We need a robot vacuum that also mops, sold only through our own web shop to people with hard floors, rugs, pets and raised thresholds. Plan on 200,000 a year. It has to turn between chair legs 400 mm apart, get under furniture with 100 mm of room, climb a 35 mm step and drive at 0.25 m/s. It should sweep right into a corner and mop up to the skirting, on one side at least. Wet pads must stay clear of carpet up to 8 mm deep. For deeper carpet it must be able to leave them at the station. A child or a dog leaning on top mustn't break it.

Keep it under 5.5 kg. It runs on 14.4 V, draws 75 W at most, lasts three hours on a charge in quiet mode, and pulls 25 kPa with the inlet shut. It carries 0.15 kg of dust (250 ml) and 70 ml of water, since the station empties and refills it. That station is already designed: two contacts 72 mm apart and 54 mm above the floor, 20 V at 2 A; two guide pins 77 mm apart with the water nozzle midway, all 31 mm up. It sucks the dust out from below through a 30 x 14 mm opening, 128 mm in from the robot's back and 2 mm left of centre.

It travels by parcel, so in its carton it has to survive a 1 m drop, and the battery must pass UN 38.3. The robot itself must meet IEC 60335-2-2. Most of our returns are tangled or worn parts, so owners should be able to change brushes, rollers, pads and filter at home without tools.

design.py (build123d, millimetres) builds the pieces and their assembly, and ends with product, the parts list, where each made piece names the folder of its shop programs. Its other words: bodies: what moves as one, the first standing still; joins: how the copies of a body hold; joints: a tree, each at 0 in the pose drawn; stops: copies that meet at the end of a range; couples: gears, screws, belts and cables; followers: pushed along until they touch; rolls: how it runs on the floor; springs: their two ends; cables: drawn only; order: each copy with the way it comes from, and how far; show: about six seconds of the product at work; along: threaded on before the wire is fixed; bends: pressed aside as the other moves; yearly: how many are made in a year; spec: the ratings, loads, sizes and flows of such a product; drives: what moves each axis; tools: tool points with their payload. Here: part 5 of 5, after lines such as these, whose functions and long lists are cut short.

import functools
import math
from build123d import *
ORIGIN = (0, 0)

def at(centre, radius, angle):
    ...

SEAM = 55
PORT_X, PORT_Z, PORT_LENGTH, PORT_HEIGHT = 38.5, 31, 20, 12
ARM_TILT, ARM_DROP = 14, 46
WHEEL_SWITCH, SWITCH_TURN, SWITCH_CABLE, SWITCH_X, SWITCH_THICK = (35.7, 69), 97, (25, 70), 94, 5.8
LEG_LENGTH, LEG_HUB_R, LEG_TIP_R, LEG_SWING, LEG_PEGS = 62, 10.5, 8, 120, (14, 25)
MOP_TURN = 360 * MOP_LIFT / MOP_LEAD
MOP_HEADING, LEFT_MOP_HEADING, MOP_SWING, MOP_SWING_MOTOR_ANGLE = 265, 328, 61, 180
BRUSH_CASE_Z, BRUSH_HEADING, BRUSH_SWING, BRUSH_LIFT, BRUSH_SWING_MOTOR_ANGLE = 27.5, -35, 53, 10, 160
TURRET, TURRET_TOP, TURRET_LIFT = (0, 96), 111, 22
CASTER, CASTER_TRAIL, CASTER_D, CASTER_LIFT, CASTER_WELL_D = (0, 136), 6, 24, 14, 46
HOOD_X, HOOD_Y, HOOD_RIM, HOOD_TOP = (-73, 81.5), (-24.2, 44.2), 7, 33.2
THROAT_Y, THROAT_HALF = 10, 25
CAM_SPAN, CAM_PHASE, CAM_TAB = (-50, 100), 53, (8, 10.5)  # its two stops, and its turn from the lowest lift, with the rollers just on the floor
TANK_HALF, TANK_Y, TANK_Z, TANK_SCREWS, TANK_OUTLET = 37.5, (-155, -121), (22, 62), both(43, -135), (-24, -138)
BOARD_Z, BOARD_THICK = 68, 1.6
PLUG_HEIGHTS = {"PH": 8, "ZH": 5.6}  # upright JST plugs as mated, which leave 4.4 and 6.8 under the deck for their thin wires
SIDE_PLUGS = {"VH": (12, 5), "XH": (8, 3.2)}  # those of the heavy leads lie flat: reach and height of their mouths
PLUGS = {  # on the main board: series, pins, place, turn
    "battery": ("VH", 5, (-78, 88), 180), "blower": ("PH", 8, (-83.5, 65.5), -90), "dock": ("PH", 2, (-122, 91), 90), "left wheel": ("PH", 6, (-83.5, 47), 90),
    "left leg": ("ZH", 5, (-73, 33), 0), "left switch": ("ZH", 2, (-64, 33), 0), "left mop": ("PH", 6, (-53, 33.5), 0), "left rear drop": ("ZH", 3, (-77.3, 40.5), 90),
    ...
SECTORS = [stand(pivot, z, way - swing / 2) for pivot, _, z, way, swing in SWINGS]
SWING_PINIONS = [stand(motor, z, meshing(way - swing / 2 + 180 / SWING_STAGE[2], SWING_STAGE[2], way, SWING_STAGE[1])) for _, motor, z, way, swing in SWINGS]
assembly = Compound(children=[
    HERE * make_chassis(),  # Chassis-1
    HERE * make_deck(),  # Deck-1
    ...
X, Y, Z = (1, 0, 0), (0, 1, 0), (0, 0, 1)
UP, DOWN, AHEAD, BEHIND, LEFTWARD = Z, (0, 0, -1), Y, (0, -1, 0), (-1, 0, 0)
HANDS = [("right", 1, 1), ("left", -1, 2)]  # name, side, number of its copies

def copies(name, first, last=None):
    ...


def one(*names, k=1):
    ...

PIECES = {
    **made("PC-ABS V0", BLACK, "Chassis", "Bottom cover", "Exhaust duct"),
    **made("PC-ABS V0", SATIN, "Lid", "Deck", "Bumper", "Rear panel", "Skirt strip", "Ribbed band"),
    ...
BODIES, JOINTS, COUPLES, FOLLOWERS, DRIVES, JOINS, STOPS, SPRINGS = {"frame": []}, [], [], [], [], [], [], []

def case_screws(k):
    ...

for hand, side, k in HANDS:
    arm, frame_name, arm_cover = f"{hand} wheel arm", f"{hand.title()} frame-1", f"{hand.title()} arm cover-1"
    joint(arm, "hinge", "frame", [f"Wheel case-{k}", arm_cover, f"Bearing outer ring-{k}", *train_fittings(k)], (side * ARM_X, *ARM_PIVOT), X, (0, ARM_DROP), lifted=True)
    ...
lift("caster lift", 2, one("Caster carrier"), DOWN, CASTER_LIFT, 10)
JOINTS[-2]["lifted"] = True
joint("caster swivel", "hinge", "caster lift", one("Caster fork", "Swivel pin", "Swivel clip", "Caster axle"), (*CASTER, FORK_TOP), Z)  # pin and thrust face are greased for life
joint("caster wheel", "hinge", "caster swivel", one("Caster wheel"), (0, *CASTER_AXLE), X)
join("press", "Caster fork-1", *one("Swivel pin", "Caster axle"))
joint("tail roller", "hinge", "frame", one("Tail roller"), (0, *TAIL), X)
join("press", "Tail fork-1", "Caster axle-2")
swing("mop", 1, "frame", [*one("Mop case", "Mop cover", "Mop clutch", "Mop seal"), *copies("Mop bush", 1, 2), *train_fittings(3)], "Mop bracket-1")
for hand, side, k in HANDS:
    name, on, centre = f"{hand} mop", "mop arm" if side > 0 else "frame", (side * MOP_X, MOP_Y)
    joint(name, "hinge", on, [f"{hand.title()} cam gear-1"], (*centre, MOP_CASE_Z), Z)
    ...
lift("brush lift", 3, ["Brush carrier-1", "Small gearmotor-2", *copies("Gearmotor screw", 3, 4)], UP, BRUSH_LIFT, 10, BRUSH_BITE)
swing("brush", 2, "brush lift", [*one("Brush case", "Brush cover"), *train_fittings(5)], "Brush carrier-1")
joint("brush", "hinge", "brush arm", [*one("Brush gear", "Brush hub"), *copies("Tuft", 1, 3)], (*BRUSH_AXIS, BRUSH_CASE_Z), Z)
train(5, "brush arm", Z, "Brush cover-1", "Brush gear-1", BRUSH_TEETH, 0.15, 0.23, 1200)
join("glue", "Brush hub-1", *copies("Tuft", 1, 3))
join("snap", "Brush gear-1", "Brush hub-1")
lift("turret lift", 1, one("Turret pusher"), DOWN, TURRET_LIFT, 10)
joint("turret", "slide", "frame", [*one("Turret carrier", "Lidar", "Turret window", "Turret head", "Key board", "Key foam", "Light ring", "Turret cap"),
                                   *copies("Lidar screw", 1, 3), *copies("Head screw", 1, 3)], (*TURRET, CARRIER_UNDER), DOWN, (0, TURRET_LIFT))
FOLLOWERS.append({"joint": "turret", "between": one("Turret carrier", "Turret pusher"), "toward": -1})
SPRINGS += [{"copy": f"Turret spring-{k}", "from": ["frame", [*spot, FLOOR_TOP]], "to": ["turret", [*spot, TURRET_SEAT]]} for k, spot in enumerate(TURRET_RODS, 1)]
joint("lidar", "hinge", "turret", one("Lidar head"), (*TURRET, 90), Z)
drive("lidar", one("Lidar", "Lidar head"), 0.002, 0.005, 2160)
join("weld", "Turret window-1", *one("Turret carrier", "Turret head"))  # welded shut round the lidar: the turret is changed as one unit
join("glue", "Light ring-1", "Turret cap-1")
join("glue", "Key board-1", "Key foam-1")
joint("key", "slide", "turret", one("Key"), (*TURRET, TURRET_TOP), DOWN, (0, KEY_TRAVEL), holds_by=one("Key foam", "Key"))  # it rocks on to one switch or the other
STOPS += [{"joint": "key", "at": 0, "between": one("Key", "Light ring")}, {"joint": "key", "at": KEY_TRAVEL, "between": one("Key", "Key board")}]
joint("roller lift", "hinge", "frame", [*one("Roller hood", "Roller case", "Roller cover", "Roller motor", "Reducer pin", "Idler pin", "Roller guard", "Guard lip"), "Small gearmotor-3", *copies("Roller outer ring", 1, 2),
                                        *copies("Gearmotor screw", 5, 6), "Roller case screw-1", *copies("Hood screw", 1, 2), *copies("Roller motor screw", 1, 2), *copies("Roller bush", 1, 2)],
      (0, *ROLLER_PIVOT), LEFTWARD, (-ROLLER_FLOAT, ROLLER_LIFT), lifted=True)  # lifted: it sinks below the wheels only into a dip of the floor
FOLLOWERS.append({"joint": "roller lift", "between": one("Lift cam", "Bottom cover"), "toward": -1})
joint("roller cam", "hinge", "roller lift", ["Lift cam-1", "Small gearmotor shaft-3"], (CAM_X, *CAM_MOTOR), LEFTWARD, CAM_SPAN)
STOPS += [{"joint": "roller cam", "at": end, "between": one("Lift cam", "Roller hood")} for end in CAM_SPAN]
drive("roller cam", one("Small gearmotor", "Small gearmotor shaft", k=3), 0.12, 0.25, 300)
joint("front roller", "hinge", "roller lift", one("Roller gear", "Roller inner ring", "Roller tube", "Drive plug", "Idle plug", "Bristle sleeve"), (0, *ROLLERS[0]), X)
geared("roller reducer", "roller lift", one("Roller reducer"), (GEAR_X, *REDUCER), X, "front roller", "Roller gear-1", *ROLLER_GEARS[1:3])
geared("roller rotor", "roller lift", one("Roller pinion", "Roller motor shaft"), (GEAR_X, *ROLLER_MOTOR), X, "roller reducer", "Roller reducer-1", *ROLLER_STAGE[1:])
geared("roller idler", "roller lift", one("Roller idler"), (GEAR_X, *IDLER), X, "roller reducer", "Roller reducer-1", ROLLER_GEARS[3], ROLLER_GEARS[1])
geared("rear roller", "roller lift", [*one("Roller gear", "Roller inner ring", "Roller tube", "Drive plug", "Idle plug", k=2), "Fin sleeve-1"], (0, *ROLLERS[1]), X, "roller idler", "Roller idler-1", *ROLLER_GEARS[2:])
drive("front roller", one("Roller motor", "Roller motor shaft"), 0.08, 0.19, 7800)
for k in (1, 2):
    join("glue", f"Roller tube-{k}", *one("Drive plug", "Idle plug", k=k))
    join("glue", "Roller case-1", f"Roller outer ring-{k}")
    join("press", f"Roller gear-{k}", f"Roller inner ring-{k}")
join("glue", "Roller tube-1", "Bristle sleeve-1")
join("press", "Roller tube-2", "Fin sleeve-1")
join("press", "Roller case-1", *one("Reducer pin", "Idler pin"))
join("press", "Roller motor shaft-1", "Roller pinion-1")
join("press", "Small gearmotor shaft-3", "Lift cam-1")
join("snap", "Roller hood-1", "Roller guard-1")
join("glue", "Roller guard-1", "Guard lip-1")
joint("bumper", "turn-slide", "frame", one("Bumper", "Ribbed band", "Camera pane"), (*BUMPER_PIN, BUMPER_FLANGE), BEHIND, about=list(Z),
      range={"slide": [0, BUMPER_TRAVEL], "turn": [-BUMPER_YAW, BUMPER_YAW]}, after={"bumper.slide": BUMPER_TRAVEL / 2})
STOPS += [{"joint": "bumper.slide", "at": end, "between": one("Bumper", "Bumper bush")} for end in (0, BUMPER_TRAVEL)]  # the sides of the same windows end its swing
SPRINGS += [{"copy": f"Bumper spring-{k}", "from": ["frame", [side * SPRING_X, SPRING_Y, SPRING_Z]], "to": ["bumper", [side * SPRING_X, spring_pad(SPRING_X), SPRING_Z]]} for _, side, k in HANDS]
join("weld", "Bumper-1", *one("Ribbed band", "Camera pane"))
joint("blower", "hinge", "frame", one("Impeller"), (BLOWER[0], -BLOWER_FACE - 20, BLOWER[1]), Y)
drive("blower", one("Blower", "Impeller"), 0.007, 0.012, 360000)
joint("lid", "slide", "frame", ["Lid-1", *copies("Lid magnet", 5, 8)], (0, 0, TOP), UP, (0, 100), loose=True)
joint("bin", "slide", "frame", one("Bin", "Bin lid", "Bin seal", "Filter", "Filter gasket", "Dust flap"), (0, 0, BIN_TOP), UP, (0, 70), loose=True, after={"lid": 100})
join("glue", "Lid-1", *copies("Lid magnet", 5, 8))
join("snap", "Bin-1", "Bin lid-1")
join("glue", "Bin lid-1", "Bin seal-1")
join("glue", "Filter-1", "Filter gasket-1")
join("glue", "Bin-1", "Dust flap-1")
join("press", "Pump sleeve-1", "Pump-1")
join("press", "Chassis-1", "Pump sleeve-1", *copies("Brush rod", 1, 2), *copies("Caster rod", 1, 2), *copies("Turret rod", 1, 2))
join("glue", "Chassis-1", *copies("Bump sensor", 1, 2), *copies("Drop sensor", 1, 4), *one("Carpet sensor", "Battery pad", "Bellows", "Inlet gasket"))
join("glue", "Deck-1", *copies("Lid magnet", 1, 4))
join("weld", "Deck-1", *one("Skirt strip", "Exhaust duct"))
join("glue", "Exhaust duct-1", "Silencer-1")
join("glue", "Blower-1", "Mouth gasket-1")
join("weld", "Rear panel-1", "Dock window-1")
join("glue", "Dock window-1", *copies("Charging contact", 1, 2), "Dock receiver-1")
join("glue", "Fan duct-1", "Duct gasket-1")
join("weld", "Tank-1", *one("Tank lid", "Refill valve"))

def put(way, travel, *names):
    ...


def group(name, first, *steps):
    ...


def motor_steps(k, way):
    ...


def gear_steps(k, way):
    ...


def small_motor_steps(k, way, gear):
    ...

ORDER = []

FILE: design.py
for hand, side, k in HANDS:
    out, inward, title = (side, 0, 0), (-side, 0, 0), hand.title()
    ORDER += [
        group(f"{hand} wheel", f"Wheel-{k}", put(inward, 30, f"Tyre-{k}"), put(out, 40, f"Axle-{k}")),
        group(f"{hand} wheel gears", f"{title} arm cover-1", *gear_steps(k, out), put(out, 15, f"Arm spring-{k}")),
        group(f"{hand} wheel arm", f"Wheel case-{k}", put(out, 15, *one("Bearing outer ring", "Bearing inner ring", k=k)), *motor_steps(k, out), put(out, 40, f"@{hand} wheel"),
              put(inward, 25, f"Wheel gear-{k}"), put(inward, 25, f"@{hand} wheel gears"), put(inward, 20, *case_screws(k))),
        group(f"{hand} leg roller", f"Leg roller-{k}", put(out, 15, f"Leg clutch-{k}"), put(inward, 15, f"Leg tyre-{k}")),
        group(f"{hand} leg", f"Leg-{k}", put(inward, 15, f"Leg sector-{k}"), put(out, 15, f"@{hand} leg roller"), put(out, 20, f"Tip pin-{k}")),
        group(f"{hand} frame cover", f"{title} frame cover-1", put(inward, 30, f"@{hand} leg"), put(inward, 30, f"Leg pin-{k}")),
        group(f"{hand} module", f"{title} frame-1", put(out, 55, *one("Wheel switch", "Switch lever", k=k)), put(out, 55, f"Switch screw-{k}"), put(inward, 50, *one("Leg motor", "Leg motor shaft", k=k)),
              put(out, 25, *copies("Leg motor screw", 2 * k - 1, 2 * k)), put(out, 20, f"Leg pinion-{k}"), put(out, 60, f"@{hand} wheel arm"), put(out, 35, f"@{hand} frame cover"),
              put(out, 20, *copies("Frame screw", 4 * k - 3, 4 * k))),
        group(f"{hand} spindle", f"Mop spindle-{k}", put(at(ORIGIN, 1, (MOP_HEADING, LEFT_MOP_HEADING)[k - 1]) + (0,), 20, f"Cross pin-{k}")),
        group(f"{hand} mop case", f"Mop case-{k}", *motor_steps(k + 2, UP)),
        group(f"{hand} mop drive", f"Mop cover-{k}", *(put(DOWN, 25, name) for name in (f"Mop bush-{2 * k}", f"Mop clutch-{k}", f"Mop bush-{2 * k - 1}", f"Mop seal-{k}")),
              *gear_steps(k + 2, UP), put(UP, 25, f"{title} cam gear-1"), put(UP, 45, f"Spindle guide-{k}"),
              put(UP, 60, f"@{hand} spindle"), put(UP, 15, f"Thrust washer-{k}"), put(UP, 15, f"Mop spring-{k}"), put(UP, 55, f"@{hand} mop case"), put(DOWN, 25, *case_screws(k + 2))),
        group(f"{hand} mop", f"Mop disc-{k}", put(UP, 15, f"Mop magnet-{k}"), put(DOWN, 10, f"Hook tape-{k}"), put(DOWN, 10, f"Mop pad-{k}")),
        group(f"roller {k}", f"Roller tube-{k}", put(X, 160, one("Bristle sleeve", "Fin sleeve")[k - 1]), put(LEFTWARD, 15, f"Drive plug-{k}"), put(X, 15, f"Idle plug-{k}"), put(X, 15, f"Roller bush-{k}")),
    ]
ORDER += [
    group("mop bracket", "Mop bracket-1", *small_motor_steps(1, DOWN, "Swing pinion-1")),
    group("brush case", "Brush case-1", *motor_steps(5, UP)),
    group("brush arm", "Brush cover-1", *gear_steps(5, UP), put(UP, 20, "Brush gear-1"), put(UP, 25, "@brush case"), put(DOWN, 20, *case_screws(5))),
    group("brush unit", "Brush carrier-1", put(DOWN, 25, "Lead nut-3"), *small_motor_steps(2, DOWN, "Swing pinion-2")),
    group("side brush", "Brush hub-1", put(DOWN, 15, *copies("Tuft", 1, 3))),
    group("fork", "Caster fork-1", put(DOWN, 45, "Swivel pin-1"), put(DOWN, 30, "Caster wheel-1"), put(X, 35, "Caster axle-1")),
    group("caster", "Caster carrier-1", put(UP, 10, "Lead nut-2"), put(DOWN, 30, "@fork"), put(LEFTWARD, 12, "Swivel clip-1")),
    group("tail", "Tail fork-1", put(DOWN, 20, "Tail roller-1"), put(X, 35, "Caster axle-2")),
    group("key board", "Key board-1", put(UP, 10, "Key foam-1")),
    group("turret top", "Light ring-1", put(UP, 10, "Turret cap-1"), *(put(DOWN, 15, name) for name in ("Key-1", "@key board", "Turret head-1")), put(DOWN, 15, *copies("Head screw", 1, 3))),
    group("pusher", "Turret pusher-1", put(DOWN, 10, "Lead nut-1")),
    group("turret", "Turret carrier-1", put(UP, 20, *one("Lidar", "Lidar head")), put(UP, 25, *copies("Lidar screw", 1, 3)), put(UP, 25, "Turret window-1"), put(UP, 15, "@turret top")),
    group("roller gears", "Roller case-1", put(X, 30, *one("Roller motor", "Roller motor shaft")), put(LEFTWARD, 20, *copies("Roller motor screw", 1, 2)), put(LEFTWARD, 20, *one("Reducer pin", "Idler pin")),
          *(put(LEFTWARD, 15, *one("Roller outer ring", "Roller inner ring", k=k)) for k in (1, 2)),
          put(LEFTWARD, 25, *copies("Roller gear", 1, 2)), *(put(LEFTWARD, 20, name) for name in one("Roller idler", "Roller reducer", "Roller pinion", "Roller cover")), put(LEFTWARD, 20, "Roller case screw-1")),
    group("guard", "Roller guard-1", put(DOWN, 10, "Guard lip-1")),
    group("roller unit", "Roller hood-1", *small_motor_steps(3, LEFTWARD, "Lift cam-1"), put(DOWN, 40, "@roller 1", "@roller 2"), put(LEFTWARD, 50, "@roller gears"),
          put(LEFTWARD, 25, *copies("Hood screw", 1, 2)), put(DOWN, 25, "@guard"), put(UP, 15, "Bellows-1")),
    group("fan", "Fan duct-1", put(BEHIND, 15, *one("Blower", "Impeller")), put(AHEAD, 20, *copies("Blower screw", 1, 3)), put(AHEAD, 10, "Duct gasket-1"), put(X, 10, "Mouth gasket-1")),
    group("exhaust", "Exhaust duct-1", put(UP, 60, "Silencer-1")),
    group("tank", "Tank-1", put(BEHIND, 12, "Refill valve-1"), put(UP, 45, "Tank lid-1")),
    group("rear panel", "Rear panel-1", put(BEHIND, 15, "Dock window-1"), put(BEHIND, 10, *copies("Charging contact", 1, 2)), put(AHEAD, 15, "Dock receiver-1")),
    group("deck", "Deck-1", put(UP, 10, *copies("Lid magnet", 1, 4)), put(DOWN, 70, "@exhaust"), put(DOWN, 15, "Skirt strip-1"), put(DOWN, 70, *one("Camera", "Speaker")), put(DOWN, 60, *copies("Unit screw", 1, 4))),
    group("bumper", "Bumper-1", put(UP, 10, "Ribbed band-1"), put(AHEAD, 15, "Camera pane-1")),
    group("pump", "Pump-1", put(DOWN, 15, "Pump sleeve-1")),
    group("filter", "Filter-1", put(BEHIND, 10, "Filter gasket-1")),
    group("bin lid", "Bin lid-1", put(DOWN, 10, "Bin seal-1")),
    group("bin", "Bin-1", put(DOWN, 10, "Dust flap-1"), put(UP, 60, "@filter"), put(UP, 20, "@bin lid")),
    group("lid", "Lid-1", put(DOWN, 10, *copies("Lid magnet", 5, 8))),
    {"put": ["Chassis-1"]},
    *(put(DOWN, 70, *one("Lift motor", "Lead screw", k=k)) for k in (1, 2, 3)),
    put(UP, 40, *copies("Lift screw", 1, 6)),
    put(UP, 60, *copies("Brush rod", 1, 2), *copies("Caster rod", 1, 2), *copies("Turret rod", 1, 2)),
    put(UP, 60, *copies("Bump sensor", 1, 2), *copies("Drop sensor", 1, 4), *one("Carpet sensor", "Wall sensor", "Inlet gasket")),
    put(UP, 60, "@pump"),
    put(UP, 80, "@right mop drive", "@left mop drive"),
    put(DOWN, 25, *copies("Mop mount screw", 1, 2)),
    put(UP, 90, "@right module", "@left module"),
    put(UP, 60, *copies("Module screw", 1, 8)),
    put(UP, 60, "@mop bracket"),
    put(UP, 30, *copies("Bracket screw", 1, 2)),
    *(put(UP, 30, name) for name in ("Swing sector-1", "Sector ring-1", "Link spring-1", "Sector ring-2")),
    put(UP, 90, "@caster", "@brush unit"),
    put(DOWN, 60, "@brush arm"),
    *(put(UP, 30, name) for name in ("Swing sector-2", "Sector ring-3", "Link spring-2", "Sector ring-4")),
    put(UP, 70, "@fan"),
    put(UP, 20, *copies("Duct screw", 1, 2)),
    put(UP, 70, "@tank"),
    put(UP, 25, *copies("Tank screw", 1, 2)),
    put(BEHIND, 30, "@rear panel"),
    put(UP, 60, *copies("Panel screw", 1, 2)),
    put(UP, 25, "Battery plug-1"),
    put(UP, 20, *copies("Plug screw", 1, 2)),
    put(DOWN, 55, "Battery pad-1"),
    put(DOWN, 60, "@roller unit", "Battery-1"),  # the roller unit's leads come up through the bay's roof, and are plugged in before the deck goes on
    put(DOWN, 45, "Bottom cover-1"),
    put(DOWN, 25, *copies("Cover screw", 1, 5)),
    put(DOWN, 15, "@tail"),
    put(DOWN, 20, *copies("Tail screw", 1, 2)),
    put(UP, 25, "Main board-1"),
    put(UP, 20, *copies("Board screw", 1, 6)),
    put(UP, 70, *copies("Turret spring", 1, 2)),
    put(UP, 30, "@turret"),
    put(UP, 15, "@pusher"),
    put(UP, 100, "@deck"),
    put(DOWN, 60, *copies("Deck screw", 1, 6)),
    put(AHEAD, 30, *copies("Bumper spring", 1, 2)),
    put(AHEAD, 185, "@bumper"),
    put(DOWN, 20, *copies("Bumper bush", 1, 3)),
    put(DOWN, 20, *copies("Bumper screw", 1, 3)),
    put(DOWN, 20, "@side brush", "@right mop", "@left mop"),
    put(UP, 70, "@bin"),
    put(UP, 35, "@lid"),
]

# ---------------------------------------------------------------- Cables
# Rails: the battery gives 14.4 V through a 15 A fuse: about 8 A with every motor at its rated load, 13.4 A with all at their limits. From it come the motor rail (a 5.6 milliohm switch) and, behind the power key's latch, 5 V (3 A) and 3.3 V (0.3 A).
# The dock's 20 V feed the BQ24610 charger (2 A to 16.8 V, with the pack's thermistor) and, by a diode, the 5 V converter, so a flat robot charges and wakes. Each cable has the name of its plug on the main board.
# Either key makes the controller open the motor rail's switch and put the small bridges to sleep; the power key, held, makes it drop the latch. No axis has a brake.
# Motor rail: a DRV8870 bridge each, which limits wheels and mops to 1 A, the brush to 0.7 A and the roller to 2.75 A (a 3 A plug); blower (3.5 A on three 2 A pins) and both legs (0.8 A) have their own drivers, with PWM and tacho lines; while rollers, wheels, mops and side brush all run, the controller holds the blower to 12 W.
# 5 V: four AT8833, limited to 1.1 A, for turret lift, caster lift, brush lift, brush swing, mop swing, roller cam and pump, one at a time; lidar (UART), camera (USB) and the speaker's amplifier go to the processor module.
# The controller reads the shunts of roller, brush, mops and all small bridges. 3.3 V, to the controller: the Hall encoders of wheels and mops (in their motors' cables), two wheel switches, four drop sensors,
# two bump sensors, carpet sensor, wall sensor, dock receiver, and the key board (keys). The leads of battery (AWG 18), roller (AWG 22) and blower (AWG 26) are flat.
def cable(d, finish, corners, body="frame", carried=1):
    """Straight runs between corners, which are bent at 3.2 diameters. A moving body carries the last of them, and the bend before those gives the slack."""
    corners = [Vector(c) for c in corners]
    ways = [(b - a).normalized() for a, b in zip(corners, corners[1:])]
    stops = [(corners[0], ways[0])]
    for corner, before, after in zip(corners[1:], ways, ways[1:]):
        reach = 3.2 * d * math.tan(math.radians(before.get_angle(after)) / 2)
        stops += [(corner - before * reach, before), (corner + after * reach, after)]
    stops, fixed = [*stops, (corners[-1], ways[-1])], 2 * (len(corners) - carried) - 1
    through = [("frame", *stop) for stop in stops[:fixed - (body != "frame")]] + [(body, *stop) for stop in stops[fixed:]]
    return {"d": d, "finish": finish, "through": [[on, [round(c, 2) for c in place], [round(c, 3) for c in way]] for on, place, way in through]}


def lead(plug, d, *corners, cores=None, **moving):
    """A harness from a plug of the main board, with one core for each of its pins: supply, return and signals."""
    series, pins, spot, turn = PLUGS[plug]
    reach, height = SIDE_PLUGS.get(series) or (0, PLUG_HEIGHTS[series] + d / 2)
    start = (*at(spot, reach, turn - 90), BOARD_Z + BOARD_THICK + height)
    return {**cable(d, "black rubber" if series == "ZH" else "red rubber", [start, *corners], **moving), "cores": cores or pins}


def hose(*corners, **moving):
    """Silicone water tube 2.5 x 3.5, stretched over the nipples: tank to pump, pump to the nozzle over each mop, and the tank's vent to the overflow."""
    return cable(3.5, "white rubber", corners, **moving)


CABLES = [
    lead("battery", 2, (-76, 113, 70), (-74, 95, 60), (-79.5, 88, 61)),
    lead("blower", 1.3, (-80, 52, 80), (-77, 20, 78), (-76, -71, 73.5), (-40, -107, 64), (-24, -111, 62.3)),
    lead("roller", 1.6, (-27, 34, 73), (-27, 32, 56), (-35, 42, 52), body="roller lift"),
    lead("roller cam", 1.4, (23, 33, 74.5), (29, 33, 61), (55.8, 39, 43), body="roller lift"),
    lead("right wheel", 2, (92, 46, 80.5), (151, 50, 80.5), (146, 51, 58), body="right wheel arm"),
    lead("right leg", 2, (81, -19, 68), (91, -43, 73.5), (92, -47.2, 71.6)),
    lead("right switch", 1.4, (71, 24, 76), (84, *SWITCH_CABLE), (97, *SWITCH_CABLE), (97, 34, 69)),
    lead("right rear drop", 1.6, (78, 38, 79), (88, 26, 80.5), (147, -2, 80.5), (154, -22, 50.5), (159, -35, 31.5)),
    lead("right front drop", 1.6, (45, 104, 74.5), (52, 137, 62.5), (58, 145, 31.5)),
    lead("right bump", 1.6, (48, 83, 79.5), (78, 40, 80.5), (149, 24, 80.5), (147, 35.5, 31.5)),
    lead("left wheel", 2, (-92, 64, 80.5), (-146, 67, 80.5), (-148, 57, 77), (-146, 51, 58), body="left wheel arm"),
    lead("left leg", 2, (-82, -44, 70), (-87, -46, 69.5)),
    lead("left switch", 1.4, (-71, 24, 76), (-84, *SWITCH_CABLE), (-97, *SWITCH_CABLE), (-97, 34, 69)),
    lead("left rear drop", 1.6, (-92, 31, 80), (-146, -3, 80.5), (-154, -22, 51.5), (-159, -35, 31.5)),
    lead("left front drop", 1.6, (-60, 95, 74.5), (-62, 129, 56.5), (-58, 145, 31.5)),
    lead("left bump", 1.6, (-60, 80, 80), (-80, 41, 80.5), (-151, 34, 80.5), (-149, 35.5, 31.5)),
    lead("right mop", 2, (62, 30, 80), (76, 26, 79), (77, -23, 78), (68, -38, 80), (66, -46, 75), body="mop arm"),
    lead("left mop", 2, (-62, 30, 80), (-77, 26, 78), (-81, -22, 80), (-103, -66, 80), (-107, -73, 75)),
    lead("brush", 1.8, (59, 118, 75.5), (65.5, 125.3, 60.5), body="brush arm"),
    lead("mop swing", 1.4, (43, 30, 76.5), (70, 28, 73), (76, 8, 70.5), (74, -33, 68), (48, -35, 60.5), (45, -44, 35), (44.9, -45.7, 33)),
    lead("brush swing", 1.4, (50, 79, 77), (47, 108, 70), (42, 142, 61), (35, 133, 32), (44.8, 130.6, 31.5), body="brush lift"),
    lead("turret lift", 1.4, (-55, 101, 74.5), (-67, 116, 34.5), (-58, 115.5, 28)),
    lead("caster lift", 1.4, (-60, 105, 64), (-63, 133, 39.5), (-49.5, 134, 25)),
    lead("brush lift", 1.4, (67, 70, 73), (82, 79, 30), (74, 80, 25)),
    lead("keys", 2.2, (-42, 95, 75), (-60, 113, 62.5), (-63, 122, 57.5), (-43, 127, 46.5), (-23, 122, 58), (-13, 116, 82.5), (-22, 102, 84.5), (-22, 94, 85), (-17, 77, 86.5), (-12.3, 74.8, 100), body="turret", carried=5),
    lead("lidar", 1.8, (-64, 108, 78), (-66, 124, 58), (-30, 129, 47), (-5, 118, 39.5), (4, 112, 80.5), body="turret"),
    lead("camera", 2, (-45, 87, 77), (-62, 114, 77), (-62, 133, 77.5), (-25, 131, 71.5), (-12, 150, 68)),
    lead("carpet", 1.6, (-81, 113, 57.5), (-93, 103, 39.5), (-100, 95, 27)),
    lead("wall", 1.8, (93, 69, 80.5), (151, 50, 80.5), (151, 32, 60), (154.6, 30.1, 57)),
    lead("speaker", 1.4, (46, 29, 80), (74, 29, 80), (148, -38, 80), (151, -40, 67), (155.2, -40.7, 64)),
    lead("pump", 1.4, (-46, 28.3, 76), (-74, 28, 74), (-76, 10, 67.5), (-78, -115, 60.5), (-62, -126, 42.5), (-58.5, -134.5, 41)),
    lead("receiver", 1.6, (-42, 39, 80), (-76, 30, 80), (-77, 4, 68), (-74, -73, 67.5), (-8, -153, 67.5), (0, -165.5, 56)),
    lead("dock", 1.6, (-84, 89, 80.5), (-76, 52, 79.5), (-80, -77, 80.5), (-75, -125, 78), (-38, -159, 58), (-36, -169.6, 54), cores=1),
    lead("dock", 1.6, (-86, 78, 80), (-78, 56, 80.5), (-80, -70, 74.5), (13, -155, 66), (32, -163, 56), (36, -169.6, 54), cores=1),
    hose((-24, -138, 67), (-24, -138, 79.5), (-52.9, -142.9, 78), (-52.9, -142.9, 63)),
    hose((-63.1, -141.1, 63), (-63.1, -141.1, 78), (-85, -125, 76), (-97, -63.3, 50), (-98.4, -63.3, 29.5)),
    hose((-59.5, -150.9, 63), (-59.5, -150.9, 76), (-20, -128, 72), (22, -122, 68), (38, -100, 52), (44, -76, 44), (76, -76, 43), (87.7, -56.8, 43), (87.7, -56.8, 29.5), body="mop arm", carried=3),
    hose((-6, -146, 67), (-10, -147, 77.5), (-40, -160, 66), (-41, -159.1, 26)),
]

product = {
    "name": "Robot vacuum and mop",
    "yearly": 200000,
    "pieces": PIECES,
    "bodies": BODIES,
    "joins": JOINS,
    "joints": JOINTS,
    "stops": STOPS,
    "couples": COUPLES,
    "followers": FOLLOWERS,
    "springs": SPRINGS,
    "bends": [["Duct gasket-1", "Bin-1"], ["Inlet gasket-1", "Bin-1"], ["Bellows-1", "Roller hood-1"],
              ["Bellows-1", "Bristle sleeve-1"],  # the hood has folded the bellows away before the roller gets there
              ["Tuft-2", "Bottom cover-1"]],  # whichever tuft points that way bends against the cover as the brush rises
    "rolls": {"along": list(Y), "wheels": [["right wheel", "Tyre-1"], ["left wheel", "Tyre-2"], ["caster wheel", "Caster wheel-1"]]},
    "drives": DRIVES,
    "tools": [{"on": "Bin-1", "at": [-24, -40, 50], "payload_kg": 0.15}],
    "cables": CABLES,
    "order": ORDER,
    "show": [
        {"move": {"roll": 250, "brush": 1080, "right mop": 720, "left mop": -720, "front roller": -1440, "lidar": 1440, "blower": 3600}, "seconds": 1.5, "steady": True},
        {"move": {"roll": 400, "brush": 1800, "right mop": 1260, "left mop": -1260, "front roller": -2520, "lidar": 2520, "mop swing": MOP_SWING, "brush swing": BRUSH_SWING}, "seconds": 1.5},
        {"move": {"roll": 500, "mop swing": 0, "brush swing": 0, "turret lift": TURRET_LIFT}, "seconds": 1},
        {"move": {"turret lift": 0, "brush lift": BRUSH_LIFT, "roller cam": CAM_SPAN[1], "right mop lift": MOP_TURN, "left mop lift": -MOP_TURN}, "seconds": 1},
        {"move": {"right leg": LEG_SWING, "left leg": LEG_SWING, "right wheel arm": ARM_DROP, "left wheel arm": ARM_DROP, "caster lift": CASTER_LIFT}, "seconds": 1},
        {"move": {"right leg": 0, "left leg": 0, "right wheel arm": 0, "left wheel arm": 0, "caster lift": 0}, "seconds": 1},
    ],
    "spec": {"size": [None, None, TURRET_TOP], "grams": 4700, "volts": 14.4, "watts": 75, "run_hours": 3,
             "flows": [{"of": "air", "in": [0, THROAT_Y, HOOD_TOP], "out": [64, -143, SEAM], "bore": 8},
                       {"of": "water", "in": [0, TANK_Y[0] - 12, PORT_Z], "out": [*TANK_OUTLET, TANK_Z[1] + 5], "bore": 1.2}]},
}
